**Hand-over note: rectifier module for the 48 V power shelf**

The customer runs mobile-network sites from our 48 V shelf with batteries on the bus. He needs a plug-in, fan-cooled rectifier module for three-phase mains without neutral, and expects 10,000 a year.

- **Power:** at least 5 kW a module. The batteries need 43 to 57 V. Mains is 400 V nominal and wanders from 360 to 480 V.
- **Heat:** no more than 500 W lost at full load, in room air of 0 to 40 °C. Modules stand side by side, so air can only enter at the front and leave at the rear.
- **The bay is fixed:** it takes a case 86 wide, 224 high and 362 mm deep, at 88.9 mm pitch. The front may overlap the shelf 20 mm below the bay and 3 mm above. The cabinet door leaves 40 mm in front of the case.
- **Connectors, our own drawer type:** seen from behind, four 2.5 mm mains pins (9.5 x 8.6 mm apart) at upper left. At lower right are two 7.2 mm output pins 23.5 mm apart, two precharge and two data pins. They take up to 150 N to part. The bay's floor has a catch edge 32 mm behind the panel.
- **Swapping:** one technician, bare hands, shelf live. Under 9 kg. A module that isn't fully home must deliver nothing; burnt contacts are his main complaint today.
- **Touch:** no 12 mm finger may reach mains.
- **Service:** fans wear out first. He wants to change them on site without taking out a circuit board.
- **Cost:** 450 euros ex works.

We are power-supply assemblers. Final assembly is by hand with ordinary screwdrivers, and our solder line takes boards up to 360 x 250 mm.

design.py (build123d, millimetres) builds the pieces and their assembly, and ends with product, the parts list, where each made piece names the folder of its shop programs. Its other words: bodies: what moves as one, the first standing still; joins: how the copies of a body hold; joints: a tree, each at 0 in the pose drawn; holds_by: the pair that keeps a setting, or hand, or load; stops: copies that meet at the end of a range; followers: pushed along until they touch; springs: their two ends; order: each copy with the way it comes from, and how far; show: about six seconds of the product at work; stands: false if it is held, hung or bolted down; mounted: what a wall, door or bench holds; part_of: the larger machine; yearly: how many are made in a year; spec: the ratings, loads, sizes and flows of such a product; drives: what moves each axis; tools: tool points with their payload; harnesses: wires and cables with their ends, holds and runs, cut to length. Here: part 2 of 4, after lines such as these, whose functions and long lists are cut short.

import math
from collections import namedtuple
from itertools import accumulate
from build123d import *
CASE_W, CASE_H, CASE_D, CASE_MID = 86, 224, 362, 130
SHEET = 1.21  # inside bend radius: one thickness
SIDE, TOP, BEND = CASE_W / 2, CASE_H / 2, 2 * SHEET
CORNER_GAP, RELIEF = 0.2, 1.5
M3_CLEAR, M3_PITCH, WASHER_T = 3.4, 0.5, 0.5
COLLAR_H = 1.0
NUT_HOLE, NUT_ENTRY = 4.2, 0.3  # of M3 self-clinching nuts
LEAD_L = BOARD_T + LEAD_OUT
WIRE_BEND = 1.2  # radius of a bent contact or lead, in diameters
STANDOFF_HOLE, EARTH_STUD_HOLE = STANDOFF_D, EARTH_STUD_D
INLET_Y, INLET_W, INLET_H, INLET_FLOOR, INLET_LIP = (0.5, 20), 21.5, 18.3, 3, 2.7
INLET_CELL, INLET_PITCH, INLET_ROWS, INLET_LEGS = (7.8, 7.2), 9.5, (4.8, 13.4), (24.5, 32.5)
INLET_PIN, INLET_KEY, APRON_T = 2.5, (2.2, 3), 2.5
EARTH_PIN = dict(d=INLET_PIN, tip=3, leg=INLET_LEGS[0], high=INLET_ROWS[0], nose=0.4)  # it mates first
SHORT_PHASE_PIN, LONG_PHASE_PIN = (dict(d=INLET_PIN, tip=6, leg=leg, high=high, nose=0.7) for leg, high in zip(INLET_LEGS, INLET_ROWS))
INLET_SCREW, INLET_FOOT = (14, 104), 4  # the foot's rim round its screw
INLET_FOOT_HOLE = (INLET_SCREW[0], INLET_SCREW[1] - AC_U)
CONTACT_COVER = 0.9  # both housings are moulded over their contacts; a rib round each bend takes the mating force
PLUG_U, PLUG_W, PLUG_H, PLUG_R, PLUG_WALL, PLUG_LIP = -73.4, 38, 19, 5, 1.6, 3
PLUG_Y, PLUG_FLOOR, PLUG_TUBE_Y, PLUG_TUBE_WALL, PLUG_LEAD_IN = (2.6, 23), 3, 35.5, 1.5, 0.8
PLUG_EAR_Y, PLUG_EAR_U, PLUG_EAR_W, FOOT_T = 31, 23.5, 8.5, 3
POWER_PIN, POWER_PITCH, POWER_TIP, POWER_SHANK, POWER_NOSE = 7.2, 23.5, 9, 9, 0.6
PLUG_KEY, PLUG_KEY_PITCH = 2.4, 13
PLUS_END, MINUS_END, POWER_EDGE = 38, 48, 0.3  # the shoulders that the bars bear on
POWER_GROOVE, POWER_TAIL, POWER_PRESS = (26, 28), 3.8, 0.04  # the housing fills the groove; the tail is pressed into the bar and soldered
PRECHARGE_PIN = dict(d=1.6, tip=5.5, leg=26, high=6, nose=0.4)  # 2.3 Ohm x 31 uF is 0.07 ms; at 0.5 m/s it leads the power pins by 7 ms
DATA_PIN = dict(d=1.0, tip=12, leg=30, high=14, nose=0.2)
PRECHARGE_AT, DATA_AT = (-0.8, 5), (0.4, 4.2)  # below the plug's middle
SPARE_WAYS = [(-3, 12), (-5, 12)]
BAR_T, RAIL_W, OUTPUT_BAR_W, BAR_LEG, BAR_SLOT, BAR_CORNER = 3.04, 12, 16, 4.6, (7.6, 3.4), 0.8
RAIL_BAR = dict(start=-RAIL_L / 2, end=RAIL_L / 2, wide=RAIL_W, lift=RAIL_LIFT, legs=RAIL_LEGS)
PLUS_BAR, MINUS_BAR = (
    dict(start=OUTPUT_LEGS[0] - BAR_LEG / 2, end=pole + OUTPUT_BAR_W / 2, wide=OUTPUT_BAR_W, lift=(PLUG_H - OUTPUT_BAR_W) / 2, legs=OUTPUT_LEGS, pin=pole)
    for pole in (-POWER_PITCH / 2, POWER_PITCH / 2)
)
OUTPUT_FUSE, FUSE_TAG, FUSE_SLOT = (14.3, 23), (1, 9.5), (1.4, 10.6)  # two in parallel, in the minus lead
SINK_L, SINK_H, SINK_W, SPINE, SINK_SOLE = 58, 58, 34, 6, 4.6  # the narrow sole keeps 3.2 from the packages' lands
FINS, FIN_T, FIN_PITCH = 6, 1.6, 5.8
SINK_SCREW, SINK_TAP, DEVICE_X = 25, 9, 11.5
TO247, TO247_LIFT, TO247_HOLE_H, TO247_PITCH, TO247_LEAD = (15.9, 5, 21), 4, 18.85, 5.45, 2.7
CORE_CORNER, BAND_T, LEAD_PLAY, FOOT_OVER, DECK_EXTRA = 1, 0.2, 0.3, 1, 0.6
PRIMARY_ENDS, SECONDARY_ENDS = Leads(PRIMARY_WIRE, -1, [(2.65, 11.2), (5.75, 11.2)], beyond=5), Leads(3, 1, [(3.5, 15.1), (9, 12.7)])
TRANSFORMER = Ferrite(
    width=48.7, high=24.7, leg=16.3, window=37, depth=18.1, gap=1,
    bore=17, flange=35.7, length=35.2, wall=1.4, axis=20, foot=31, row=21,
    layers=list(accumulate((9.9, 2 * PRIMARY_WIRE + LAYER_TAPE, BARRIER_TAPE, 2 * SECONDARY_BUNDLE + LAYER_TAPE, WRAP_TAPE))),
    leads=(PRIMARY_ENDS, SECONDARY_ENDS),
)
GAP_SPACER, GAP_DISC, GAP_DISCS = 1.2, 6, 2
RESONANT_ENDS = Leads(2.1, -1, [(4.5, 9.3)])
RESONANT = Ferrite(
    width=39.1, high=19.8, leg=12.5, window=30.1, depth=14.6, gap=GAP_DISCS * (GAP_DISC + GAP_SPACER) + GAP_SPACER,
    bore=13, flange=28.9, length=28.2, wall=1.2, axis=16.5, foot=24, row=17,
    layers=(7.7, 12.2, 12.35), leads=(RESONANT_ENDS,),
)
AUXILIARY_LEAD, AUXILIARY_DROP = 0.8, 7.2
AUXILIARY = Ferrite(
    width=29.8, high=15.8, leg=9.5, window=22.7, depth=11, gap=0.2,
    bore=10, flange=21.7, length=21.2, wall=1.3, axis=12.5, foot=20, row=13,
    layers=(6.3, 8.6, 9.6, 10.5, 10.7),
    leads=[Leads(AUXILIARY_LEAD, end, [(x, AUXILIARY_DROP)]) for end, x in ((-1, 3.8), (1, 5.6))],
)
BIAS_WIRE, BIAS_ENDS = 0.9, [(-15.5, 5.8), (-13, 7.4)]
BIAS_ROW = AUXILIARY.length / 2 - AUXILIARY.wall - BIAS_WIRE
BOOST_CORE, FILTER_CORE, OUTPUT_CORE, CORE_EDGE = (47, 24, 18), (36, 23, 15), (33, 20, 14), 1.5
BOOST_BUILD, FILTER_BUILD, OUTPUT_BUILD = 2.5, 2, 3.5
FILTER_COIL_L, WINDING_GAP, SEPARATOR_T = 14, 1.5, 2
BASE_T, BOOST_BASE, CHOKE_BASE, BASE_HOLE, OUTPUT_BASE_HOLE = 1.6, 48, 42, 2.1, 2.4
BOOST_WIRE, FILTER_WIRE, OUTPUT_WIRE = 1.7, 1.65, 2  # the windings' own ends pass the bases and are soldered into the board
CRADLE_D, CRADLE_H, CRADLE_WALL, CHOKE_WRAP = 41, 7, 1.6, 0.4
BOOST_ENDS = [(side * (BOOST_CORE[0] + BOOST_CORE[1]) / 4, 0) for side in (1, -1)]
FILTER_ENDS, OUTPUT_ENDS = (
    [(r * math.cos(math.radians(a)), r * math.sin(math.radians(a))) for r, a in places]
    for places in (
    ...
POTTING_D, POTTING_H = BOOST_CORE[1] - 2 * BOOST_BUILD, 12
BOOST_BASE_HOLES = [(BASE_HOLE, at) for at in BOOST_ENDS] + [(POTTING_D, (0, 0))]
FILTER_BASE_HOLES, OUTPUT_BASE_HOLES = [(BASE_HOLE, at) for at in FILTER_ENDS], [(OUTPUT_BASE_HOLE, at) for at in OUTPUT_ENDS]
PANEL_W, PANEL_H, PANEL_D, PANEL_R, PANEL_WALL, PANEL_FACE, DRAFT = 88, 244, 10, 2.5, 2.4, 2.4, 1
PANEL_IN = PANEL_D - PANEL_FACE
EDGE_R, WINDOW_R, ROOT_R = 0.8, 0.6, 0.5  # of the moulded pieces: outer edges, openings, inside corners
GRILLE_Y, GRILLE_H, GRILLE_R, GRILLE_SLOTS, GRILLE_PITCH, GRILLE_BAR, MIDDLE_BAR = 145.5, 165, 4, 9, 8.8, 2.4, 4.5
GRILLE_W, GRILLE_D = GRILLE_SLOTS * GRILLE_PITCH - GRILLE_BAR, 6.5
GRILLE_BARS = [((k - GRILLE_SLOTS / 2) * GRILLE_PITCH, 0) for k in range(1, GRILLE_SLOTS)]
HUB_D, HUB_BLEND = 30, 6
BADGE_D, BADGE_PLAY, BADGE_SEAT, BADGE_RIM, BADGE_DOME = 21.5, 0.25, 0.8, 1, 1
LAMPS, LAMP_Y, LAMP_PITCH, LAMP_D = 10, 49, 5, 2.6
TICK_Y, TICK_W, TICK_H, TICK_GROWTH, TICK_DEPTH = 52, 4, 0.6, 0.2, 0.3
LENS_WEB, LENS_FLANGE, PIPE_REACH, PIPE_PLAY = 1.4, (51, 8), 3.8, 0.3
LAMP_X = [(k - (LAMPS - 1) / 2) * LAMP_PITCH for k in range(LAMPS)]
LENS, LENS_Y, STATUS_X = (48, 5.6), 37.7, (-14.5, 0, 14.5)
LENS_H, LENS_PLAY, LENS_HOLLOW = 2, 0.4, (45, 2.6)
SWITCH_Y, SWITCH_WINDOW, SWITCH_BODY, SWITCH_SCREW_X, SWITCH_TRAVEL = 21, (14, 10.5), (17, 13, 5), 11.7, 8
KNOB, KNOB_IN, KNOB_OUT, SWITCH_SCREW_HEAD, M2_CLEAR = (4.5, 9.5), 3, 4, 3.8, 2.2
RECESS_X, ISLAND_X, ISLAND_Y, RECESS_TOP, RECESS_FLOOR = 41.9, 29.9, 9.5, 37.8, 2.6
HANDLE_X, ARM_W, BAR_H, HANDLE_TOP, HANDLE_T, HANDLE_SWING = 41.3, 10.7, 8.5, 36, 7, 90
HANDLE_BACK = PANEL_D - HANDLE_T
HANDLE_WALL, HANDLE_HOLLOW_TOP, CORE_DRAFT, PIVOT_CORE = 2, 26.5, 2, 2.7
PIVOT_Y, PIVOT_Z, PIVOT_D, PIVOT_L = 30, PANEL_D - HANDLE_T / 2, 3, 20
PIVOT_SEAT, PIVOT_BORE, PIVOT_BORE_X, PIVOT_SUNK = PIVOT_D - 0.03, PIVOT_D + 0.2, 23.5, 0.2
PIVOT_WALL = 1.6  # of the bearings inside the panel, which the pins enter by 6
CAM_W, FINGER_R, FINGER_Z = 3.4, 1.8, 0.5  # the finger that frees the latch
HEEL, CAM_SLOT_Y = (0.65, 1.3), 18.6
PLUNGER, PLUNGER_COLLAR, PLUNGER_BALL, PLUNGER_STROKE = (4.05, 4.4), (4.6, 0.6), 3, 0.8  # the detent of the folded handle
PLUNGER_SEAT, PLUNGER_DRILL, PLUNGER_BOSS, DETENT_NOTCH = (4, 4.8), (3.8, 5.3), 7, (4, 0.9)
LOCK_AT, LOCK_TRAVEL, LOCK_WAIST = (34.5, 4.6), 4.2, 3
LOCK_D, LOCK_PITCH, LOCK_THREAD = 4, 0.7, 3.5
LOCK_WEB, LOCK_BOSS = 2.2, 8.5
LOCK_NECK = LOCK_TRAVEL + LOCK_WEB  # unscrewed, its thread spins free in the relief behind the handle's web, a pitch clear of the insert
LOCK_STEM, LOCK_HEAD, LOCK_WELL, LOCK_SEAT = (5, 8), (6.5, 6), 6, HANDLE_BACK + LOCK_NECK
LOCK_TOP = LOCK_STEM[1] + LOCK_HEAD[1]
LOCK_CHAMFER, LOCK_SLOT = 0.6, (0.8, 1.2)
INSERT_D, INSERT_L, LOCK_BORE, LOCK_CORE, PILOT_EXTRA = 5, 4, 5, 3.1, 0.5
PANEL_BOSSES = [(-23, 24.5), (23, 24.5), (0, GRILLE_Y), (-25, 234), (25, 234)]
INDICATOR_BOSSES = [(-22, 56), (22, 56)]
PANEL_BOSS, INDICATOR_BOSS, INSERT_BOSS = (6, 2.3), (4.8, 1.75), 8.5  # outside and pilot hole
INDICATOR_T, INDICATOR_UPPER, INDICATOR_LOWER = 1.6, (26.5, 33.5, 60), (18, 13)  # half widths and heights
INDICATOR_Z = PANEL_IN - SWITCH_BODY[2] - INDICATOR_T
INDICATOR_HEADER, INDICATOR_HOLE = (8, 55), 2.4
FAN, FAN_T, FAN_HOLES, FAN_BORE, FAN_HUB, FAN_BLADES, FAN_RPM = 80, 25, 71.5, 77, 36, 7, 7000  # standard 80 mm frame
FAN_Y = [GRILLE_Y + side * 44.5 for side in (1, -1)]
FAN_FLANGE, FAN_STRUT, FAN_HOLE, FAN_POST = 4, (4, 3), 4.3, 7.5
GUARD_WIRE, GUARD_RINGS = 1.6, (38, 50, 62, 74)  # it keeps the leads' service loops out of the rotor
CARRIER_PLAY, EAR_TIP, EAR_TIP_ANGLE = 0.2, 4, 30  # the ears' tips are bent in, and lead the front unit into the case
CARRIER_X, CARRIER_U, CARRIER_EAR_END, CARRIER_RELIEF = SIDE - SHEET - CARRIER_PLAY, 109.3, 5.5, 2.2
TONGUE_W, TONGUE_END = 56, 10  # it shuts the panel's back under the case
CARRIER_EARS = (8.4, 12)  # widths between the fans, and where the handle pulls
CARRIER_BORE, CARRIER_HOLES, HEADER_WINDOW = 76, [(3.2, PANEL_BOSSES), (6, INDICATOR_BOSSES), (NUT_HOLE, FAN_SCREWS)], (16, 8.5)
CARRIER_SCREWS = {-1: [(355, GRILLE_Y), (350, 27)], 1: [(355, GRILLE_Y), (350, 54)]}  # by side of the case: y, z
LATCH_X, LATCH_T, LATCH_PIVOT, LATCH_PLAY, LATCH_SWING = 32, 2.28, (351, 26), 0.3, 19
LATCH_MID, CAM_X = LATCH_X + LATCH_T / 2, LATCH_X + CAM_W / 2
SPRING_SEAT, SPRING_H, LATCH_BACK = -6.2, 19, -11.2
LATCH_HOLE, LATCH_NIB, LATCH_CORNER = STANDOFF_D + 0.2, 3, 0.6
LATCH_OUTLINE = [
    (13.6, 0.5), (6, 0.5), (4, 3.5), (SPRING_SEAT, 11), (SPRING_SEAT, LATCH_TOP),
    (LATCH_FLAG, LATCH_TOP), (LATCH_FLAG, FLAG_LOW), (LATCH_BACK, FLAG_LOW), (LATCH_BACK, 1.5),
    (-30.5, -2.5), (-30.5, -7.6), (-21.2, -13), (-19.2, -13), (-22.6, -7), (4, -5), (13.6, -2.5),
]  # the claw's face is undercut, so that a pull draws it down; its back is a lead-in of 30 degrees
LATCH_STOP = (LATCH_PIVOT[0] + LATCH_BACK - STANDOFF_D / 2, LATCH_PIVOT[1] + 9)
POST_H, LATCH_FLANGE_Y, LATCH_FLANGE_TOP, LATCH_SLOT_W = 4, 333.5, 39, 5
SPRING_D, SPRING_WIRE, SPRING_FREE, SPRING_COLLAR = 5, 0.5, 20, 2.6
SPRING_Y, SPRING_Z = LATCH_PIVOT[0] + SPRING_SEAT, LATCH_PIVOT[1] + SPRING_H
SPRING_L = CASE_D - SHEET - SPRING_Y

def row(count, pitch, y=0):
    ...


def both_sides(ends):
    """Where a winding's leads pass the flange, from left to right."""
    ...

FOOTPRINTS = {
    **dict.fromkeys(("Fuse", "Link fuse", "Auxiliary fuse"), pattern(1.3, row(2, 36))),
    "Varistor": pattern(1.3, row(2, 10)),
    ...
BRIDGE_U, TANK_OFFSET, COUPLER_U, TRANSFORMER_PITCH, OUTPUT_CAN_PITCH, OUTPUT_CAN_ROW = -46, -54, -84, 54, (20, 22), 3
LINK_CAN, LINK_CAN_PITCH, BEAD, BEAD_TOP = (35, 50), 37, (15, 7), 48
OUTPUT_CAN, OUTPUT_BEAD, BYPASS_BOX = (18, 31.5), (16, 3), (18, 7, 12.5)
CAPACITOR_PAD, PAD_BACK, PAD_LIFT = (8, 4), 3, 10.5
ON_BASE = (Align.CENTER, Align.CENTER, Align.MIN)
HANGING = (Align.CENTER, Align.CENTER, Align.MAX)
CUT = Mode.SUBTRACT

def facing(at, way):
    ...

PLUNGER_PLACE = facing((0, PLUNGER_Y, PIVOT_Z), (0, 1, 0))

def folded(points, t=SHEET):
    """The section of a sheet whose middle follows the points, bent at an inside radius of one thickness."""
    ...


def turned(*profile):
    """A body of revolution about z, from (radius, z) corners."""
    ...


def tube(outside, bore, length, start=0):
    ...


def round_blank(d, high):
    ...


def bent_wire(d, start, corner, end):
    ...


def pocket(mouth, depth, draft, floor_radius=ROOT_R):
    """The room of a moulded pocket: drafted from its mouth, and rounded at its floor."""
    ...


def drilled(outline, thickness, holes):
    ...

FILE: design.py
def indicator_outline():
    (wide, step, top), (narrow, low) = INDICATOR_UPPER, INDICATOR_LOWER
    with BuildSketch() as outline:
        Polygon((-narrow, low), (narrow, low), (narrow, step), (wide, step), (wide, top), (-wide, top), (-wide, step), (-narrow, step), align=None)
        fillet(outline.vertices(), 1)
    return outline.sketch


def make_indicator_board():
    return drilled(indicator_outline(), INDICATOR_T, [(INDICATOR_HOLE, at) for at in INDICATOR_BOSSES])


# ======== Connectors and bars. x runs forward from the rear face, z up from the board.


def angled_pin(d, tip, leg, high, nose):
    """A wire contact that points to the rear and is bent down into the board."""
    with BuildPart() as pin:
        with BuildLine(Plane.XZ):
            FilletPolyline((tip, high), (leg, high), (leg, -LEAD_L), radius=WIRE_BEND * d)
        with BuildSketch(Plane.YZ.offset(tip)):
            with Locations((0, high)):
                Circle(d / 2)
        sweep()
        chamfer(pin.edges().sort_by(Axis.X)[0], nose)
    return pin.part


def make_earth_pin():
    return angled_pin(**EARTH_PIN)


def make_short_phase_pin():
    return angled_pin(**SHORT_PHASE_PIN)


def make_long_phase_pin():
    return angled_pin(**LONG_PHASE_PIN)


def make_precharge_pin():
    return angled_pin(**PRECHARGE_PIN)


def make_data_pin():
    return angled_pin(**DATA_PIN)


def housing_foot(heel, toe, root, end):
    """It leads a moulding's load into a standoff of the case, past board and solder joints."""
    lean = (toe - heel) / 2 * math.tan(math.radians(DRAFT / 2))
    with BuildPart() as foot:
        with BuildSketch(Plane.XZ.offset(-root)):
            Polygon((heel, 0), (toe, 0), (toe, FOOT_T - lean), (heel, FOOT_T + lean), align=None)
        extrude(amount=root - end)
    return foot.part


def contact_rib(root, pins):
    """It encloses the bends of one column of contacts behind a housing's floor. pins: the sizes of each, and its place across."""
    left, right = (side * max(side * at + pin["d"] / 2 + CONTACT_COVER for pin, at in pins) for side in (-1, 1))
    top, end = (max(pin[size] + pin["d"] / 2 + 2 * CONTACT_COVER for pin, _ in pins) for size in ("high", "leg"))
    with BuildPart() as rib:
        with BuildSketch(Plane.YZ.offset(root)):
            with Locations((left, CONTACT_COVER)):
                RectangleRounded(right - left, top - CONTACT_COVER, CONTACT_COVER, align=Align.MIN)
        extrude(amount=end - root, taper=DRAFT / 2)
    return rib.part


def inlet_contacts():
    upper, lower = Pos(0, INLET_PITCH / 2), Pos(0, -INLET_PITCH / 2)
    return [upper * make_earth_pin(), lower * make_short_phase_pin(), upper * make_long_phase_pin(), lower * make_long_phase_pin()]


def plug_contacts():
    power = [facing((0, *at), (1, 0, 0)) * power_pin(end) for at, end in zip(row(2, POWER_PITCH, PLUG_H / 2), (PLUS_END, MINUS_END))]
    return power + [Pos(0, at) * angled_pin(**pin) for pin, ways in ((PRECHARGE_PIN, PRECHARGE_AT), (DATA_PIN, DATA_AT)) for at in ways]


def make_inlet_housing():
    mouth, back = INLET_Y
    screw_x, screw_y = INLET_FOOT_HOLE
    cells = [(side * INLET_PITCH / 2, z) for side in (1, -1) for z in INLET_ROWS]
    contacts = inlet_contacts()
    with BuildPart() as housing:
        with BuildSketch(Plane.YZ.offset(mouth)):
            RectangleRounded(INLET_W, INLET_H, WINDOW_R, align=(Align.CENTER, Align.MIN))
        extrude(amount=back - mouth, taper=DRAFT / 2)
        with BuildSketch(Plane.YZ.offset(mouth)):  # an apron covers the board's edge
            with Locations((0, -INLET_LIP)):
                RectangleRounded(INLET_W, INLET_H + INLET_LIP, WINDOW_R, align=(Align.CENTER, Align.MIN))
        extrude(amount=APRON_T)
        add(housing_foot(screw_x - INLET_FOOT, screw_x + INLET_FOOT, INLET_W / 2 - 2 * WINDOW_R, screw_y + INLET_FOOT))
        with Locations(INLET_FOOT_HOLE):
            Hole(M3_CLEAR / 2)
        with BuildSketch(Plane.YZ.offset(mouth), mode=Mode.PRIVATE) as mouths:
            with Locations(cells):
                Rectangle(*INLET_CELL)
            with Locations([(-(INLET_PITCH + INLET_CELL[0]) / 2, z) for z in INLET_ROWS]):  # keys in the two lower cells
                Rectangle(*INLET_KEY, mode=CUT)
            fillet(mouths.vertices(), ROOT_R)
        add(pocket(mouths.sketch, back - mouth - INLET_FLOOR, DRAFT / 2, ROOT_R / 2), mode=CUT)
        add([contact_rib(back, [(LONG_PHASE_PIN, side * INLET_PITCH / 2)]) for side in (1, -1)])
        add(contacts, mode=CUT)
    return housing.part


def make_output_housing():
    mouth, back = PLUG_Y
    poles = row(2, POWER_PITCH, PLUG_H / 2)
    heel = PLUG_TUBE_Y - PLUG_EAR_W
    contacts = plug_contacts()
    with BuildPart() as housing:
        with BuildSketch(Plane.YZ.offset(mouth)):
            RectangleRounded(PLUG_W, PLUG_H, PLUG_R, align=(Align.CENTER, Align.MIN))
        extrude(amount=back - mouth, taper=DRAFT / 2)
        with BuildSketch(Plane.YZ.offset(mouth)):  # an apron covers the board's edge
            with Locations((0, -PLUG_LIP)):
                RectangleRounded(PLUG_W, PLUG_H + PLUG_LIP, 1, align=(Align.CENTER, Align.MIN))
        extrude(amount=APRON_T)
        with BuildSketch(Plane.YZ.offset(back)):
            with Locations(poles):
                Circle(POWER_SHANK / 2 + PLUG_TUBE_WALL)
        extrude(amount=PLUG_TUBE_Y - back, taper=DRAFT / 2)
        fillet(housing.edges(Select.LAST).group_by(Axis.X)[0], ROOT_R)
        for side in (1, -1):
            add(housing_foot(heel, PLUG_TUBE_Y, side * (POWER_PITCH / 2 - PLUG_WALL), side * (PLUG_EAR_U + PLUG_EAR_W / 2)))
            with BuildSketch(Plane.YZ.offset(heel)):
                with Locations((side * POWER_PITCH / 2, FOOT_T / 2)):
                    Rectangle(FOOT_T, PLUG_H / 3, align=(Align.CENTER, Align.MIN))
            extrude(amount=PLUG_EAR_W, taper=DRAFT / 2)
            with Locations((PLUG_EAR_Y, side * PLUG_EAR_U)):
                Hole(M3_CLEAR / 2)
        with BuildSketch(Plane.YZ.offset(mouth), mode=Mode.PRIVATE) as shroud:
            with Locations((0, PLUG_H / 2)):
                RectangleRounded(PLUG_W - 2 * PLUG_WALL, PLUG_H - 2 * PLUG_WALL, PLUG_R - PLUG_WALL)
            with Locations(row(2, PLUG_KEY_PITCH, PLUG_H - PLUG_WALL)):  # two ribs key the plug
                Circle(PLUG_KEY / 2, mode=CUT)
            fillet([v for v in shroud.vertices().group_by(Axis.Y)[-1] if abs(v.X) < PLUG_KEY_PITCH], EDGE_R)
        add(pocket(shroud.sketch, back - mouth - PLUG_FLOOR, DRAFT / 2), mode=CUT)
        with BuildSketch(Plane.YZ.offset(mouth)):  # the lead-in centres the socket before any pin meets it
            with Locations((0, PLUG_H / 2)):
                rim = PLUG_WALL - PLUG_LEAD_IN
                RectangleRounded(PLUG_W - 2 * rim, PLUG_H - 2 * rim, PLUG_R - rim)
        extrude(amount=PLUG_LEAD_IN + PLUG_KEY, taper=45, mode=CUT)
        add([contact_rib(back, [(PRECHARGE_PIN, low), (DATA_PIN, high)]) for low, high in zip(PRECHARGE_AT, DATA_AT)])
        with BuildSketch(Plane.YZ.offset(back - PLUG_FLOOR)):
            with Locations(SPARE_WAYS):
                Circle(DATA_PIN["d"] / 2)
        extrude(amount=PLUG_FLOOR / 2, mode=CUT)
        add(contacts, mode=CUT)
    return housing.part


def power_pin(end):
    """Along z from the rear face; a groove locks it in the housing both ways, and the bar sits on its tail."""
    floor, r, shank, (near, far), tail = PLUG_Y[1], POWER_PIN / 2, POWER_SHANK / 2, POWER_GROOVE, end + POWER_TAIL
    with BuildPart() as pin:
        add(turned((0, POWER_TIP), (r, POWER_TIP), (r, floor), (shank, floor), (shank, near), (r, near), (r, far), (shank, far), (shank, end), (r, end), (r, tail), (0, tail)))
        fillet(pin.edges().sort_by(Axis.Z)[0], POWER_NOSE)
        chamfer(pin.edges().sort_by(Axis.Z)[-1], POWER_EDGE)
    return pin.part


def make_plus_pin():
    return power_pin(PLUS_END)


def make_minus_pin():
    return power_pin(MINUS_END)


def bar(start, end, wide, lift, legs, pin=None):
    """A flat bar on edge, lift above the board, with legs that are soldered through it."""
    with BuildPart() as strip:
        with BuildSketch() as outline:
            with Locations((start, lift)):
                Rectangle(end - start, wide, align=Align.MIN)
            with Locations([(x, -LEAD_L) for x in legs]):
                Rectangle(BAR_LEG, LEAD_L + lift, align=(Align.CENTER, Align.MIN))
            fillet(outline.vertices(), BAR_CORNER)
            if pin is not None:
                with Locations((pin, lift + wide / 2)):
                    Circle((POWER_PIN - POWER_PRESS) / 2, mode=CUT)
        extrude(amount=BAR_T)
    return strip.part


def make_plus_bar():
    return bar(**PLUS_BAR)


def make_minus_bar():
    return bar(**MINUS_BAR)


def make_rail_bar():
    return bar(**RAIL_BAR)


# ======== Heat sinks and wound parts. A winding is drawn as the room that its turns fill


def make_heat_sink():
    with BuildPart() as sink:
        with BuildSketch(Plane.YZ) as section:
            Rectangle(SPINE, SINK_H, align=(Align.CENTER, Align.MIN))
            with Locations([(0, SINK_H - FIN_T / 2 - k * FIN_PITCH) for k in range(FINS)]):
                SlotOverall(SINK_W, FIN_T)
            fillet([v for v in section.vertices() if math.isclose(abs(v.X), SPINE / 2) and 0 < v.Y < SINK_H - FIN_T / 2], FIN_T / 2)
            chamfer(section.vertices().group_by(Axis.Y)[0], (SPINE - SINK_SOLE) / 2)
        extrude(amount=SINK_L / 2, both=True)
        with BuildSketch(Plane.XZ):
            with Locations(row(2, 2 * DEVICE_X, TO247_HOLE_H)):
                Circle(M3_CLEAR / 2)
        extrude(amount=SPINE, both=True, mode=CUT)
        with Locations(row(2, 2 * SINK_SCREW)):
            Cylinder(3 / 2, SINK_TAP, align=ON_BASE, mode=CUT)
    return sink.part


def core_half(unit):
    """The mating face is z = 0; the centre leg is ground back by half the gap."""
    with BuildPart() as core:
        Box(unit.width, unit.leg + 0.1, unit.high, align=ON_BASE)
        fillet(core.edges().filter_by(Axis.Y).group_by(Axis.Z)[-1], CORE_CORNER)
        add(tube(unit.window, unit.leg, unit.depth), mode=CUT)
        Cylinder(unit.window / 2, unit.gap, mode=CUT)
    return core.part


def core_band(unit):
    """Tape round both halves of a core."""
    with BuildPart() as band:
        with BuildSketch(Plane.XZ):
            RectangleRounded(unit.width + 2 * BAND_T, 2 * (unit.high + BAND_T), CORE_CORNER + BAND_T)
            RectangleRounded(unit.width, 2 * unit.high, CORE_CORNER, mode=CUT)
        extrude(amount=unit.leg / 2 - BAND_T, both=True)
    return band.part


def coil_end(unit):
    return unit.length / 2 - unit.wall


def bobbin(unit):
    """It lies along z, with the board at y = -axis. Each foot is a bridge that carries the core and parts it from the leads."""
    deck = unit.axis - (unit.leg + 0.1) / 2
    with BuildPart() as former:
        Cylinder(unit.layers[0], unit.length)
        for end in (-1, 1):
            with BuildSketch(Plane.XY.offset(end * coil_end(unit))):
                Circle(unit.flange / 2)
                Rectangle(unit.foot, unit.axis, align=(Align.CENTER, Align.MAX))
                for ends in [ends for ends in unit.leads if ends.end == end]:
                    with Locations([(x, y - unit.axis / 2) for x, y in both_sides(ends)]):
                        SlotCenterToCenter(unit.axis, ends.d + 0.1, rotation=90, mode=CUT)
            extrude(amount=unit.wall, dir=(0, 0, end))
            with BuildSketch(Plane.XY.offset(end * unit.length / 2)):
                with Locations((0, -unit.axis)):
                    Rectangle(unit.foot, deck, align=(Align.CENTER, Align.MIN))
                    Rectangle(unit.foot - 2 * unit.wall, deck - unit.wall - DECK_EXTRA, align=(Align.CENTER, Align.MIN), mode=CUT)
            extrude(amount=unit.high + FOOT_OVER - unit.length / 2, dir=(0, 0, end), taper=DRAFT / 2)
        with BuildSketch():
            Circle(unit.bore / 2)
        extrude(amount=unit.high + FOOT_OVER, both=True, taper=-DRAFT / 2, mode=CUT)
    return former.part


def lead_out(unit, ends, x, y):
    """A lead from the coil's end face, through the flange and down into the board."""
    start, corner = ends.end * coil_end(unit), ends.end * (unit.row + ends.beyond)
    return bent_wire(ends.d, (x, y, start), (x, y, corner), (x, -unit.axis - LEAD_L, corner))


def coil_layer(unit, k, ends=None):
    """The k-th winding or tape from the tube. Litz goes into the board with its own tinned ends."""
    with BuildPart() as coil:
        add(tube(2 * unit.layers[k + 1], 2 * unit.layers[k], 2 * coil_end(unit), -coil_end(unit)))
        for x, y in both_sides(ends) if ends else []:
            add(lead_out(unit, ends, x, y))
    return coil.part


def make_transformer_core():
    return core_half(TRANSFORMER)


def make_transformer_bobbin():
    return bobbin(TRANSFORMER)


def make_primary_winding():
    return coil_layer(TRANSFORMER, 0, PRIMARY_ENDS)


def make_winding_barrier():
    return coil_layer(TRANSFORMER, 1)


def make_secondary_winding():
    return coil_layer(TRANSFORMER, 2, SECONDARY_ENDS)


def make_transformer_wrap():
    return coil_layer(TRANSFORMER, 3)


def make_transformer_band():
    return core_band(TRANSFORMER)


def make_resonant_core():
    return core_half(RESONANT)


def make_gap_disc():
    return round_blank(RESONANT.leg, GAP_DISC)


def make_gap_spacer():
    return round_blank(RESONANT.leg, GAP_SPACER)


def make_resonant_bobbin():
    return bobbin(RESONANT)


def make_resonant_winding():
    return coil_layer(RESONANT, 0, RESONANT_ENDS)


def make_resonant_wrap():
    return coil_layer(RESONANT, 1)


def make_resonant_band():
    return core_band(RESONANT)


def make_auxiliary_core():
    return core_half(AUXILIARY)


def make_auxiliary_bobbin():
    return bobbin(AUXILIARY)


def make_auxiliary_primary():
    return coil_layer(AUXILIARY, 0)


def make_auxiliary_secondary():
    return coil_layer(AUXILIARY, 1)


def make_bias_winding():
    """Its ends pass under the core's outer leg and go down into the board."""
    inner, outer = AUXILIARY.layers[2:4]
    with BuildPart() as coil:
        Cylinder(outer, 2 * coil_end(AUXILIARY))
        for x, under in BIAS_ENDS:
            add(bent_wire(BIAS_WIRE, (0, -under, -BIAS_ROW), (x, -under, -BIAS_ROW), (x, -AUXILIARY.axis - LEAD_L, -BIAS_ROW)))
        Hole(inner)
    return coil.part


def make_auxiliary_wrap():
    """It stops short of the bias winding's ends."""
    (inner, outer), start = AUXILIARY.layers[3:], BIAS_WIRE - BIAS_ROW
    return tube(2 * outer, 2 * inner, coil_end(AUXILIARY) - start, start)


def make_auxiliary_lead():
    return lead_out(AUXILIARY, AUXILIARY.leads[1], 0, -AUXILIARY_DROP)


def make_auxiliary_band():
    return core_band(AUXILIARY)


def ring(core, build=0, length=None):
    """A ring core about its middle, or the winding of that build round it. length: of a coil on the sector toward +x."""
    outside, bore, high = core
    wide = (outside - bore) / 2
    with BuildPart() as body:
        with BuildSketch(Plane.XZ):
            with Locations(((outside + bore) / 4, 0)):
                RectangleRounded(wide + 2 * build, high + 2 * build, CORE_EDGE + build)
                if build:
                    RectangleRounded(wide, high, CORE_EDGE, mode=CUT)
        revolve(axis=Axis.Z)
        if length:
            Box(outside, length, 2 * high, align=(Align.MIN, Align.CENTER, Align.CENTER), mode=Mode.INTERSECT)
        elif build:  # the gap between the first and the last turn
            with Locations((-(outside + bore) / 4, 0, high / 2)):
                Box(wide - 2 * CORE_EDGE - 1, WINDING_GAP, build, align=ON_BASE, mode=CUT)
    return body.part


def ring_winding(core, build, wire, ends, lift=0, length=None):
    """With its own ends, stripped and tinned, which go down through base and board."""
    with BuildPart() as coil:
        add(ring(core, build, length))
        with Locations([(x, y, -(core[2] + build) / 2) for x, y in ends]):
            Cylinder(wire / 2, build / 2 + lift + BASE_T + LEAD_L, align=HANGING)
    return coil.part


def make_boost_core():
    return ring(BOOST_CORE)


def make_boost_winding():
    return ring_winding(BOOST_CORE, BOOST_BUILD, BOOST_WIRE, BOOST_ENDS)


def make_filter_core():
    return ring(FILTER_CORE)


def make_filter_winding():
    """One phase's coil, round the part of the ring that lies toward +x."""
    return ring_winding(FILTER_CORE, FILTER_BUILD, FILTER_WIRE, FILTER_ENDS[:2], length=FILTER_COIL_L)


def make_phase_separator():
    """Three webs in the filter core's bore, between the phases' coils."""
    _, bore, high = FILTER_CORE
    with BuildPart() as star:
        with BuildSketch() as section:
            with PolarLocations((bore - SEPARATOR_T) / 4, 3, 60):
                SlotCenterToCenter((bore - SEPARATOR_T) / 2, SEPARATOR_T)
            fillet(section.vertices().sort_by_distance((0, 0, 0))[:3], SEPARATOR_T / 2)
        extrude(amount=high / 2 + FILTER_BUILD, both=True, taper=DRAFT / 2)
    return star.part


def make_output_core():
    return ring(OUTPUT_CORE)


def make_output_winding():
    return ring_winding(OUTPUT_CORE, OUTPUT_BUILD, OUTPUT_WIRE, OUTPUT_ENDS, CRADLE_H)


def make_choke_wrap():
    across, high = OUTPUT_CORE[0] + 2 * OUTPUT_BUILD, OUTPUT_CORE[2] + 2 * OUTPUT_BUILD
    return tube(across + 2 * CHOKE_WRAP, across, high, -high / 2)


def choke_base(across, holes):
    with BuildSketch() as disc:
        Circle(across / 2)
    return drilled(disc.sketch, BASE_T, holes)


def make_boost_base():
    return choke_base(BOOST_BASE, BOOST_BASE_HOLES)


def make_choke_base():
    return choke_base(CHOKE_BASE, FILTER_BASE_HOLES)


def make_output_base():
    return choke_base(CHOKE_BASE, OUTPUT_BASE_HOLES)


def make_choke_cradle():
    with BuildPart() as cradle:
        with BuildSketch():
            Circle(CRADLE_D / 2)
        extrude(amount=CRADLE_H, taper=DRAFT)
        with BuildSketch():
            Circle(CRADLE_D / 2 - CRADLE_WALL)
        extrude(amount=CRADLE_H - CRADLE_WALL, taper=DRAFT, mode=CUT)
        fillet(cradle.edges().filter_by(GeomType.CIRCLE).group_by(Axis.Z)[1], CRADLE_WALL / 2)
        with Locations(OUTPUT_ENDS):
            Hole((OUTPUT_WIRE + LEAD_PLAY) / 2)
    return cradle.part


# ======== Pads and silicone, which keep shaking off the solder joints of tall and heavy parts


def make_capacitor_pad():
    """It steadies the output's Y capacitor against the bypass capacitor."""
    return round_blank(*CAPACITOR_PAD)


def make_output_bead():
    """It beds two output capacitors on the board."""
    with BuildPart() as bead:
        Cylinder(OUTPUT_BEAD[0] / 2, OUTPUT_BEAD[1], align=ON_BASE)
        fillet(bead.edges().sort_by(Axis.Z)[-1], OUTPUT_BEAD[1] / 2)
        with GridLocations(0, OUTPUT_CAN_PITCH[1], 1, 2):
            Hole(OUTPUT_CAN[0] / 2)
    return bead.part


def make_choke_potting():
    """It fills the foot of a boost choke's bore, through the base and down to the board."""
    return round_blank(POTTING_D, POTTING_H)


def make_silicone_bead():
    """It ties the tops of two link capacitors together."""
    with BuildPart() as bead:
        Cylinder(BEAD[0] / 2, BEAD[1], align=HANGING)
        fillet(bead.edges().sort_by(Axis.Z)[0], BEAD[1] / 2)
        with GridLocations(0, LINK_CAN_PITCH, 1, 2):
            Hole(LINK_CAN[0] / 2)
    return bead.part


# ======== Front unit


def u_shape(outer, inner, low, step, top):
    with BuildSketch() as outline:
        Polygon((-outer, low), (outer, low), (outer, top), (inner, top), (inner, step), (-inner, step), (-inner, top), (-outer, top), align=None)
        fillet(outline.vertices(), EDGE_R)
    return outline.sketch


def grille_fields():
    """The grille's two halves, above and below the badge."""
    with BuildSketch() as hub:
        Rectangle(PANEL_W, MIDDLE_BAR)
        Circle(HUB_D / 2)
        fillet([v for v in hub.vertices() if abs(v.X) < HUB_D / 2], HUB_BLEND)
    with BuildSketch() as fields:
        RectangleRounded(GRILLE_W, GRILLE_H, GRILLE_R)
        add(hub.sketch, mode=CUT)
    return fields.sketch


def grille_bars():
    with BuildSketch() as bars:
        with Locations(GRILLE_BARS):
            Rectangle(GRILLE_BAR, GRILLE_H)
        with Locations([(0, y - GRILLE_Y) for y in FAN_Y]):
            Rectangle(GRILLE_W, GRILLE_BAR)
    return bars.sketch


def grille():
    with BuildSketch() as slots:
        add(grille_fields())
        add(grille_bars(), mode=CUT)
        offset(amount=-ROOT_R)
        offset(amount=ROOT_R)
    return slots.sketch


def panel_hollow():
    inner, island = PANEL_W / 2 - PANEL_WALL, ISLAND_X - PANEL_WALL
    low, step, top = ISLAND_Y + PANEL_WALL, RECESS_TOP + PANEL_WALL, PANEL_H - PANEL_WALL
    with BuildSketch() as hollow:
        Polygon((-island, low), (island, low), (island, step), (inner, step), (inner, top), (-inner, top), (-inner, step), (-island, step), align=None)
        fillet(hollow.vertices(), 1)
    return hollow.sketch

def detent_notch():
    """Cored from the back: the plunger's ball springs in behind the lip that the face leaves."""
    wide, deep = DETENT_NOTCH
    with BuildPart() as notch:
        with BuildSketch():
            with Locations((0, ISLAND_Y)):
                Rectangle(wide, 2 * deep)
        extrude(amount=PANEL_IN, taper=DRAFT)
    return notch.part


def make_front_panel():
    face = Plane.XY.offset(PANEL_D)
    lean = (PANEL_D - RECESS_FLOOR) * math.tan(math.radians(DRAFT))
    with BuildPart() as panel:
        with BuildSketch():
            RectangleRounded(PANEL_W, PANEL_H, PANEL_R, align=(Align.CENTER, Align.MIN))
        extrude(amount=PANEL_D, taper=DRAFT)
        fillet(panel.edges().group_by(Axis.Z)[-1], EDGE_R)
        add(pocket(panel_hollow(), PANEL_IN, DRAFT), mode=CUT)
        # The handle lies flush in a recess. Its knuckles swing through the floor and stop on the windows' lower edges.
        extrude(face * u_shape(RECESS_X, ISLAND_X, -PANEL_R, ISLAND_Y, RECESS_TOP), amount=RECESS_FLOOR - PANEL_D, taper=DRAFT, mode=CUT)
        with BuildSketch():
            with Locations(row(2, RECESS_X + ISLAND_X, PIVOT_Y - HANDLE_T / 2)):
                Rectangle(RECESS_X - ISLAND_X - 4 * lean, RECESS_TOP - EDGE_R - PIVOT_Y + HANDLE_T / 2, align=(Align.CENTER, Align.MIN))
            with Locations((-CAM_X, CAM_SLOT_Y)):
                Rectangle(CAM_W + 2 * LATCH_PLAY, PIVOT_Y - CAM_SLOT_Y, align=(Align.CENTER, Align.MIN))
        extrude(amount=RECESS_FLOOR, mode=CUT)
        add(detent_notch(), mode=CUT)
        with BuildSketch(Plane((0, GRILLE_Y, PANEL_IN), x_dir=(1, 0, 0), z_dir=(0, 0, -1))):  # the bars are deeper than the face
            add(grille_bars())
            add(grille_fields(), mode=Mode.INTERSECT)
        extrude(amount=GRILLE_D - PANEL_FACE, taper=DRAFT)
        # Openings in the face
        extrude(face * Pos(0, GRILLE_Y) * grille(), amount=-PANEL_FACE, mode=CUT)
        with BuildSketch(face):
            with Locations([(x, LAMP_Y) for x in LAMP_X]):
                Circle(LAMP_D / 2)
            with Locations((0, LENS_Y)):
                RectangleRounded(*LENS, WINDOW_R)
            with Locations((0, SWITCH_Y)):
                RectangleRounded(*SWITCH_WINDOW, WINDOW_R)
        extrude(amount=-PANEL_FACE, mode=CUT)
        with Locations([(x, y, PANEL_D) for x, y in row(2, 2 * SWITCH_SCREW_X, SWITCH_Y)]):
            CounterSinkHole(M2_CLEAR / 2, SWITCH_SCREW_HEAD / 2, PANEL_FACE, 90)
        with Locations((0, GRILLE_Y, PANEL_D)):
            Cylinder(BADGE_D / 2 + BADGE_PLAY, BADGE_SEAT, align=HANGING, mode=CUT)
        with BuildSketch(face):  # the current scale: a tick over each lamp, growing to full load
            for k, x in enumerate(LAMP_X):
                with Locations((x, TICK_Y)):
                    Rectangle(TICK_W, TICK_H + k * TICK_GROWTH, align=(Align.CENTER, Align.MIN))
        extrude(amount=-TICK_DEPTH, mode=CUT)
        # Bosses for the carrier, the indicator board and the lock screw's insert
        for spots, seat, d, pilot in ((PANEL_BOSSES, 0, *PANEL_BOSS), (INDICATOR_BOSSES, INDICATOR_Z + INDICATOR_T, *INDICATOR_BOSS)):
            with BuildSketch(Plane.XY.offset(PANEL_IN)):
                with Locations(spots):
                    Circle(d / 2)
            extrude(amount=seat - PANEL_IN, taper=DRAFT)
            fillet(panel.edges(Select.LAST).group_by(Axis.Z)[-1], ROOT_R)
            with Locations([(x, y, seat) for x, y in spots]):
                Cylinder(pilot / 2, PANEL_IN + PILOT_EXTRA - seat, align=ON_BASE, mode=CUT)
        with BuildSketch(Plane.XY.offset(PANEL_IN)):  # bearings for the handle's pins
            reach = ISLAND_X - PIVOT_BORE_X
            with Locations(row(2, 2 * (PIVOT_BORE_X - PIVOT_WALL) + reach, PIVOT_Y)):
                RectangleRounded(reach, PIVOT_BORE + 2 * PIVOT_WALL, ROOT_R)
        extrude(amount=PIVOT_Z - PIVOT_BORE / 2 - PIVOT_WALL - PANEL_IN, taper=DRAFT)
        with BuildSketch(Plane.YZ.offset(PIVOT_BORE_X), Plane.YZ.offset(-PANEL_W / 2)):
            with Locations((PIVOT_Y, PIVOT_Z)):
                Circle(PIVOT_BORE / 2)
        extrude(amount=PANEL_W / 2 - PIVOT_BORE_X, mode=CUT)
        with BuildSketch(Plane.XY.offset(RECESS_FLOOR)):  # the handle shuts on two pads, and is locked down on one
            with Locations(row(2, 2 * LOCK_AT[0], LOCK_AT[1])):
                Circle(INSERT_BOSS / 2)
        extrude(amount=HANDLE_BACK - RECESS_FLOOR)
        with Locations((*LOCK_AT, HANDLE_BACK)):
            Cylinder(INSERT_BOSS / 2, INSERT_L, align=HANGING)
            Cylinder(INSERT_D / 2, INSERT_L, align=HANGING, mode=CUT)
    return panel.part


def make_badge():
    with BuildPart() as badge:
        with BuildSketch(Plane.XZ):
            with BuildLine():
                Polyline((0, BADGE_SEAT + BADGE_DOME), (0, 0), (BADGE_D / 2, 0), (BADGE_D / 2, BADGE_RIM))
                TangentArc((0, BADGE_SEAT + BADGE_DOME), (BADGE_D / 2, BADGE_RIM), tangent=(1, 0))
            make_face()
        revolve(axis=Axis.Z)
    return badge.part


def make_light_bar():
    """Ten light pipes on a web; z = 0 is the back of the panel's face."""
    with BuildPart() as pipes:
        Box(LAMPS * LAMP_PITCH, LAMP_PITCH - 1, LENS_WEB, align=HANGING)
        for root, reach in ((0, PANEL_FACE), (-LENS_WEB, LENS_WEB - PIPE_REACH)):
            with BuildSketch(Plane.XY.offset(root)):
                with Locations(row(LAMPS, LAMP_PITCH)):
                    Circle((LAMP_D - PIPE_PLAY) / 2)
            extrude(amount=reach, taper=DRAFT)
    return pipes.part


def make_status_lens():
    """A smoked window over the power, warning and fault lamps; z = 0 is the back of the panel's face."""
    with BuildPart() as lens:
        Box(*LENS_FLANGE, LENS_WEB, align=HANGING)
        with BuildSketch():
            RectangleRounded(LENS[0] - LENS_PLAY, LENS[1] - LENS_PLAY, ROOT_R)
        extrude(amount=LENS_H)
        with BuildSketch(Plane.XY.offset(-LENS_WEB), mode=Mode.PRIVATE) as hollow:
            RectangleRounded(*LENS_HOLLOW, EDGE_R)
        add(pocket(hollow.sketch, LENS_H, DRAFT), mode=CUT)
    return lens.part


def handle_hollow():
    """The channel in the handle's back. It stops at the knuckles, at the plunger and at the lock screw's corner."""
    with BuildSketch(Plane.XY.offset(HANDLE_BACK)) as channel:
        with Locations((0, HANDLE_WALL)):
            Rectangle(2 * (HANDLE_X - HANDLE_WALL), HANDLE_HOLLOW_TOP - HANDLE_WALL, align=(Align.CENTER, Align.MIN))
        with Locations((0, BAR_H - HANDLE_WALL)):
            Rectangle(2 * (HANDLE_X - ARM_W + HANDLE_WALL), HANDLE_TOP, align=(Align.CENTER, Align.MIN), mode=CUT)
        with Locations((LOCK_AT[0] - LOCK_BOSS / 2, LOCK_AT[1])):
            Rectangle(2 * LOCK_BOSS, LOCK_BOSS, align=(Align.MIN, Align.CENTER), mode=CUT)
        Rectangle(PLUNGER_BOSS, 2 * BAR_H, mode=CUT)
        fillet(channel.vertices(), HANDLE_WALL / 2)
    return pocket(channel.sketch, HANDLE_T - HANDLE_WALL, CORE_DRAFT)


def pivot_core(side):
    """The tapered hole that is cast in a knuckle."""
    with BuildPart() as pin:
        with BuildSketch(Plane((side * HANDLE_X, PIVOT_Y, PIVOT_Z), z_dir=(-side, 0, 0))):
            Circle(PIVOT_CORE / 2)
        extrude(amount=ARM_W, taper=CORE_DRAFT)
    return pin.part


def lock_core():
    """A cast relief behind the tapped web, and a lead for the drill through it."""
    with BuildPart() as pin:
        for d, end in ((LOCK_BORE, LOCK_SEAT - LOCK_WEB), (LOCK_CORE, LOCK_SEAT)):
            with BuildSketch(Plane.XY.offset(HANDLE_BACK)):
                with Locations(LOCK_AT):
                    Circle(d / 2)
            extrude(amount=end - HANDLE_BACK, taper=CORE_DRAFT)
    return pin.part


def handle_casting():
    back = Plane.XY.offset(HANDLE_BACK)
    with BuildPart() as handle:
        extrude(back * u_shape(HANDLE_X, HANDLE_X - ARM_W, 0, BAR_H, HANDLE_TOP), amount=HANDLE_T, taper=DRAFT)
        fillet(handle.edges().group_by(Axis.Z)[-1], ROOT_R)
        add([handle_hollow(), lock_core(), pivot_core(1), pivot_core(-1)], mode=CUT)
        with BuildSketch(Plane.XY.offset(LOCK_SEAT)):  # a well for the lock screw's stem
            with Locations(LOCK_AT):
                Circle(LOCK_WELL / 2)
        extrude(amount=PANEL_D - LOCK_SEAT, taper=-CORE_DRAFT, mode=CUT)
        with BuildSketch(Plane.YZ):  # the right knuckle's heel clears the fan carrier, which is cut away behind the left one
            Polygon((HANDLE_TOP - HEEL[0], HANDLE_BACK), (HANDLE_TOP, HANDLE_BACK), (HANDLE_TOP, HANDLE_BACK + HEEL[1]), align=None)
        extrude(amount=HANDLE_X, mode=CUT)
        with BuildSketch(Plane.YZ.offset(-CAM_X)):
            with Locations((HANDLE_TOP - FINGER_R - 0.1, (FINGER_Z + PIVOT_Z) / 2)):
                SlotCenterToCenter(PIVOT_Z - FINGER_Z, 2 * FINGER_R, rotation=90)
        extrude(amount=CAM_W / 2, both=True)
    return handle.part


def make_handle():
    with BuildPart() as handle:
        add(handle_casting())
        with BuildSketch(Plane.YZ):  # reamed for the pressed pins
            with Locations((PIVOT_Y, PIVOT_Z)):
                Circle(PIVOT_SEAT / 2)
        extrude(amount=HANDLE_X, both=True, mode=CUT)
        with Locations((*LOCK_AT, HANDLE_BACK)):  # a tapped web keeps the lock screw captive
            Cylinder(LOCK_D / 2, HANDLE_T, align=ON_BASE, mode=CUT)
        with Locations(PLUNGER_PLACE):  # drilled and reamed for the pressed plunger
            (r, deep), (pilot, drilled) = ((d / 2, depth) for d, depth in (PLUNGER_SEAT, PLUNGER_DRILL))
            add(turned((0, 1), (0, -drilled - 0.6 * pilot), (pilot, -drilled), (pilot, -deep), (r, -deep), (r, 1)), mode=CUT)
    return handle.part


def make_lock_screw():
    """A captive M4 thumb screw with a waisted shank; the origin is under its stem."""
    (stem, long), (head, high) = LOCK_STEM, LOCK_HEAD
    with BuildPart() as screw:
        Cylinder(stem / 2, long, align=ON_BASE)
        Cylinder(LOCK_WAIST / 2, LOCK_NECK, align=HANGING)
        with Locations((0, 0, -LOCK_NECK)):
            Cylinder(LOCK_D / 2, LOCK_THREAD, align=HANGING)
        chamfer(screw.edges().sort_by(Axis.Z)[0], (LOCK_D - LOCK_WAIST) / 2)
        with Locations((0, 0, LOCK_TOP)):
            Cylinder(head / 2, high, align=HANGING)
            chamfer(screw.edges().sort_by(Axis.Z)[-1], LOCK_CHAMFER)
            Box(head, *LOCK_SLOT, align=HANGING, mode=CUT)
    return screw.part


def make_fan_carrier():
    skin, flat = SHEET / 2, CARRIER_X - BEND
    low, high = CASE_MID - CARRIER_U, CASE_MID + CARRIER_U
    flange_x = -(LATCH_X - LATCH_PLAY - skin)
    with BuildPart() as carrier:
        with BuildSketch():
            with Locations((0, CASE_MID)):
                Rectangle(2 * CARRIER_X - 2 * CORNER_GAP, high - low)
            with Locations((0, low)):
                RectangleRounded(TONGUE_W, 2 * (low - TONGUE_END), RELIEF)
            with Locations((flange_x + 1.5 * SHEET, LATCH_FLANGE_TOP)):
                Rectangle(CARRIER_X, LATCH_FLANGE_TOP, align=Align.MAX, mode=CUT)
            with Locations((flange_x + BEND, LATCH_FLANGE_TOP)):
                Rectangle(CARRIER_X, RELIEF, align=(Align.MAX, Align.MIN), mode=CUT)
            for k, wide in enumerate(CARRIER_EARS):
                with Locations([(-side * CARRIER_X, spots[k][1]) for side, spots in CARRIER_SCREWS.items()]):
                    Rectangle(2 * (BEND + skin), wide + 2 * CARRIER_RELIEF, mode=CUT)
            with Locations([(0, y) for y in FAN_Y]):
                Circle(CARRIER_BORE / 2, mode=CUT)
            for d, spots in CARRIER_HOLES:
                with Locations(spots):
                    Circle(d / 2, mode=CUT)
            with Locations(INDICATOR_HEADER):
                RectangleRounded(*HEADER_WINDOW, 1, mode=CUT)
        extrude(amount=-SHEET)
        for side, spots in CARRIER_SCREWS.items():  # ears inside the side walls
            for (y, z), wide in zip(spots, CARRIER_EARS):
                x = -side * (CARRIER_X - skin)
                knee = Vector(x, y - CASE_D - CARRIER_EAR_END)
                ear = folded([(-side * (flat - SHEET), -skin), (x, -skin), knee, knee + Vector(0, -EAR_TIP).rotate(Axis.Z, side * EAR_TIP_ANGLE)])
                extrude(Plane.XZ.offset(-z) * ear, amount=wide / 2, both=True)
                with Locations(facing((-side * CARRIER_X, z, y - CASE_D), (side, 0, 0))):
                    Hole(NUT_HOLE / 2, SHEET)
        flange = folded([(flange_x + BEND, -skin), (flange_x, -skin), (flange_x, LATCH_FLANGE_Y - CASE_D)])
        extrude(Plane.XZ.offset(-low) * flange, amount=LATCH_FLANGE_TOP - low, dir=(0, 1, 0))
        with BuildSketch(Plane.YZ.offset(flange_x)):
            with Locations([(z, y - CASE_D) for y, z in (LATCH_PIVOT, LATCH_STOP)]):
                Circle(STANDOFF_HOLE / 2)
        extrude(amount=SHEET, both=True, mode=CUT)
        with Locations((-LATCH_MID, SPRING_Z)):  # a collar seats the latch spring
            Cylinder((SPRING_COLLAR + SHEET) / 2, SHEET + COLLAR_H, align=HANGING)
            Cylinder(SPRING_COLLAR / 2, SHEET + COLLAR_H, align=HANGING, mode=CUT)
    return carrier.part


def make_latch():
    with BuildPart() as latch:
        with BuildSketch() as outline:
            Polygon(*LATCH_OUTLINE, align=None)
            with Locations((SPRING_SEAT, SPRING_H)):  # a nib inside the spring
                Rectangle(LATCH_NIB, LATCH_NIB, align=(Align.MIN, Align.CENTER))
            fillet(outline.vertices(), LATCH_CORNER)
            Circle(LATCH_HOLE / 2, mode=CUT)
        extrude(amount=LATCH_T)
    return latch.part


def make_latch_spring():
    return tube(SPRING_D, SPRING_D - 2 * SPRING_WIRE, SPRING_L)  # the room of its coils


# ======== Bought units


def make_fan_frame():
    """z = 0 is the outlet, where four struts carry the motor."""
    with BuildPart() as frame:
        with BuildSketch(Plane.XY, Plane.XY.offset(FAN_T - FAN_FLANGE)):
            RectangleRounded(FAN, FAN, FAN_FLANGE)
        extrude(amount=FAN_FLANGE)
        with BuildSketch():
            Circle(FAN / 2 - 0.1)
            for turn in (45, -45):
                SlotCenterToCenter(FAN_HOLES * math.sqrt(2), FAN_POST, rotation=turn)
        extrude(amount=FAN_T)
        Hole(FAN_BORE / 2)
        with GridLocations(FAN_HOLES, FAN_HOLES, 2, 2):
            Hole(FAN_HOLE / 2)
        with BuildSketch():
            Circle(FAN_HUB / 2)
            for turn in (45, -45):
                Rectangle(FAN, FAN_STRUT[0], rotation=turn)
        extrude(amount=FAN_STRUT[1])
        Cylinder(FAN_HUB / 2 - 3, FAN_T - 5, align=ON_BASE)
        with Locations((0, 0, FAN_STRUT[1])):
            Cylinder(1.53, FAN_T, align=ON_BASE, mode=CUT)
    return frame.part


def make_fan_rotor():
    low, high, root, tip = 4, FAN_T - 1.5, FAN_HUB / 2 - 1, FAN_BORE / 2 - 1
    with BuildSketch(Plane.XY.offset(low + 1)) as edge:
        Polygon((root, -0.9), (tip, -1.5), (tip, 1.5), (root, 0.9), align=None)
    blade = Solid.extrude_linear_with_rotation(edge.sketch.face(), (0, 0, low + 1), (0, 0, high - low - 3), 40)
    with BuildPart() as rotor:
        with Locations((0, 0, low)):
            Cylinder(FAN_HUB / 2, high - low, align=ON_BASE)
        fillet(rotor.edges().sort_by(Axis.Z)[-1], 1.5)
        with PolarLocations(0, FAN_BLADES, 5):
            add(blade)
        add(tube(FAN_HUB - 5, 3, FAN_T - 5 - low, low), mode=CUT)
    return rotor.part


def make_fan_guard():
    """Rings of wire welded on four legs with eyes; z = 0 is the fan's face."""
    r, corner = GUARD_WIRE / 2, FAN_HOLES / math.sqrt(2)
    start = GUARD_RINGS[0] / 2 - GUARD_WIRE
    with BuildPart() as guard:
        with BuildSketch(Plane.XZ):
            with Locations([Pos(across / 2, 2.5 * r) * Rot(0, 0, 90) for across in GUARD_RINGS]):
                Circle(r)
        revolve(axis=Axis.Z)
        with BuildSketch():  # the legs are drawn square
            with PolarLocations(start, 4, 45):
                Rectangle(corner - start, GUARD_WIRE, align=(Align.MIN, Align.CENTER))
            with PolarLocations(corner, 4, 45):
                Circle(FAN_POST / 2)
                Circle(M3_CLEAR / 2, mode=CUT)
        extrude(amount=GUARD_WIRE)
    return guard.part


def ball_height():
    return PLUNGER_COLLAR[1] + PLUNGER_STROKE - PLUNGER_BALL / 2


def make_plunger_body():
    """z = 0 is the underside of its collar; the rim is closed over the ball."""
    with BuildPart() as body:
        Cylinder(PLUNGER[0] / 2, PLUNGER[1], align=HANGING)
        Cylinder(PLUNGER_COLLAR[0] / 2, PLUNGER_COLLAR[1], align=ON_BASE)
        with Locations((0, 0, ball_height())):
            Sphere(PLUNGER_BALL / 2, mode=CUT)
            Cylinder(PLUNGER_BALL / 2 + 0.03, PLUNGER_BALL, align=HANGING, mode=CUT)
    return body.part


def make_plunger_ball():
    with BuildPart() as ball:
        Sphere(PLUNGER_BALL / 2)
    return ball.part


def make_switch_body():
    """A surface-mounted slide switch with tapped ears; z = 0 is the back of the panel's face."""
    with BuildPart() as body:
        Box(*SWITCH_BODY, align=HANGING)
        Box(2 * SWITCH_SCREW_X + 5, 7, 2, align=HANGING)
        Box(KNOB[0] + SWITCH_TRAVEL, KNOB[1] + 0.2, KNOB_IN, align=HANGING, mode=CUT)
        with Locations(row(2, 2 * SWITCH_SCREW_X)):
            Hole(2 / 2)
    return body.part


def make_switch_slider():
    with BuildPart() as slider:
        with Locations((0, 0, -KNOB_IN)):
            Box(*KNOB, KNOB_IN + PANEL_FACE + KNOB_OUT, align=ON_BASE)
        fillet(slider.edges().group_by(Axis.Z)[-1], 1.2)
    return slider.part


def leads(name, high=1):
    """A bought part's wires, from under the board to that height."""
    with BuildPart() as wires:
        for d, (x, y) in FOOTPRINTS[name]:
            with Locations((x, y, -LEAD_L)):
                Cylinder(d / 2 - 0.1, LEAD_L + high, align=ON_BASE)
    return wires.part


def boxed(name, length, width, high):
    with BuildPart() as part:
        Box(length, width, high, align=ON_BASE)
        fillet(part.edges().filter_by(Axis.Z), min(0.8, width / 4))
        add(leads(name))
    return part.part


def can(name, d, high):
    """An electrolytic capacitor: crimped above its seal, and scored on top, inside the rim of its sleeve."""
    crimp, sleeve, score = 4, 0.3, 0.6
    with BuildPart() as part:
        Cylinder(d / 2, high, align=ON_BASE)
        fillet(part.edges().filter_by(GeomType.CIRCLE), 1)
        with Locations((0, 0, crimp)):
            Torus(d / 2 + 0.5, 1.1, mode=CUT)
        with Locations((0, 0, high)):
            Hole(0.38 * d, sleeve)
            with PolarLocations(0, 2, angular_range=180):
                Box(0.6 * d, score, score, align=HANGING, mode=CUT)
        add(leads(name))
    return part.part


def disc(name, d, thick, lift):
    with BuildPart() as part:
        with Locations((0, 0, lift + d / 2)):
            Cylinder(d / 2, thick, rotation=(90, 0, 0))
        fillet(part.edges().filter_by(GeomType.CIRCLE), thick / 3)
        add(leads(name, lift + d / 2))
    return part.part


def lying(name, d, length):
    with BuildPart() as part:
        with Locations((0, 0, d / 2)):
            Cylinder(d / 2, length, rotation=(0, 90, 0))
        add(leads(name, d / 2))
    return part.part


def make_fuse():
    return lying("Fuse", 7, 38)


def make_link_fuse():
    return make_fuse()


def make_auxiliary_fuse():
    return make_fuse()


def make_output_fuse():
    """A cartridge with a solder tag on each cap."""
    d, length = OUTPUT_FUSE
    with BuildPart() as fuse:
        with Locations((0, 0, d / 2)):
            Cylinder(d / 2, length, rotation=(0, 90, 0))
        with Locations([(x, y, -LEAD_L) for _, (x, y) in FOOTPRINTS["Output fuse"]]):
            Box(*FUSE_TAG, LEAD_L + 0.75 * d, align=ON_BASE)
    return fuse.part


def make_surge_arrester():
    return lying("Surge arrester", 8, 10)


def make_varistor():
    return disc("Varistor", 21, 5.5, 2)


def make_y_capacitor():
    return disc("Y capacitor", 13, 5, 3)
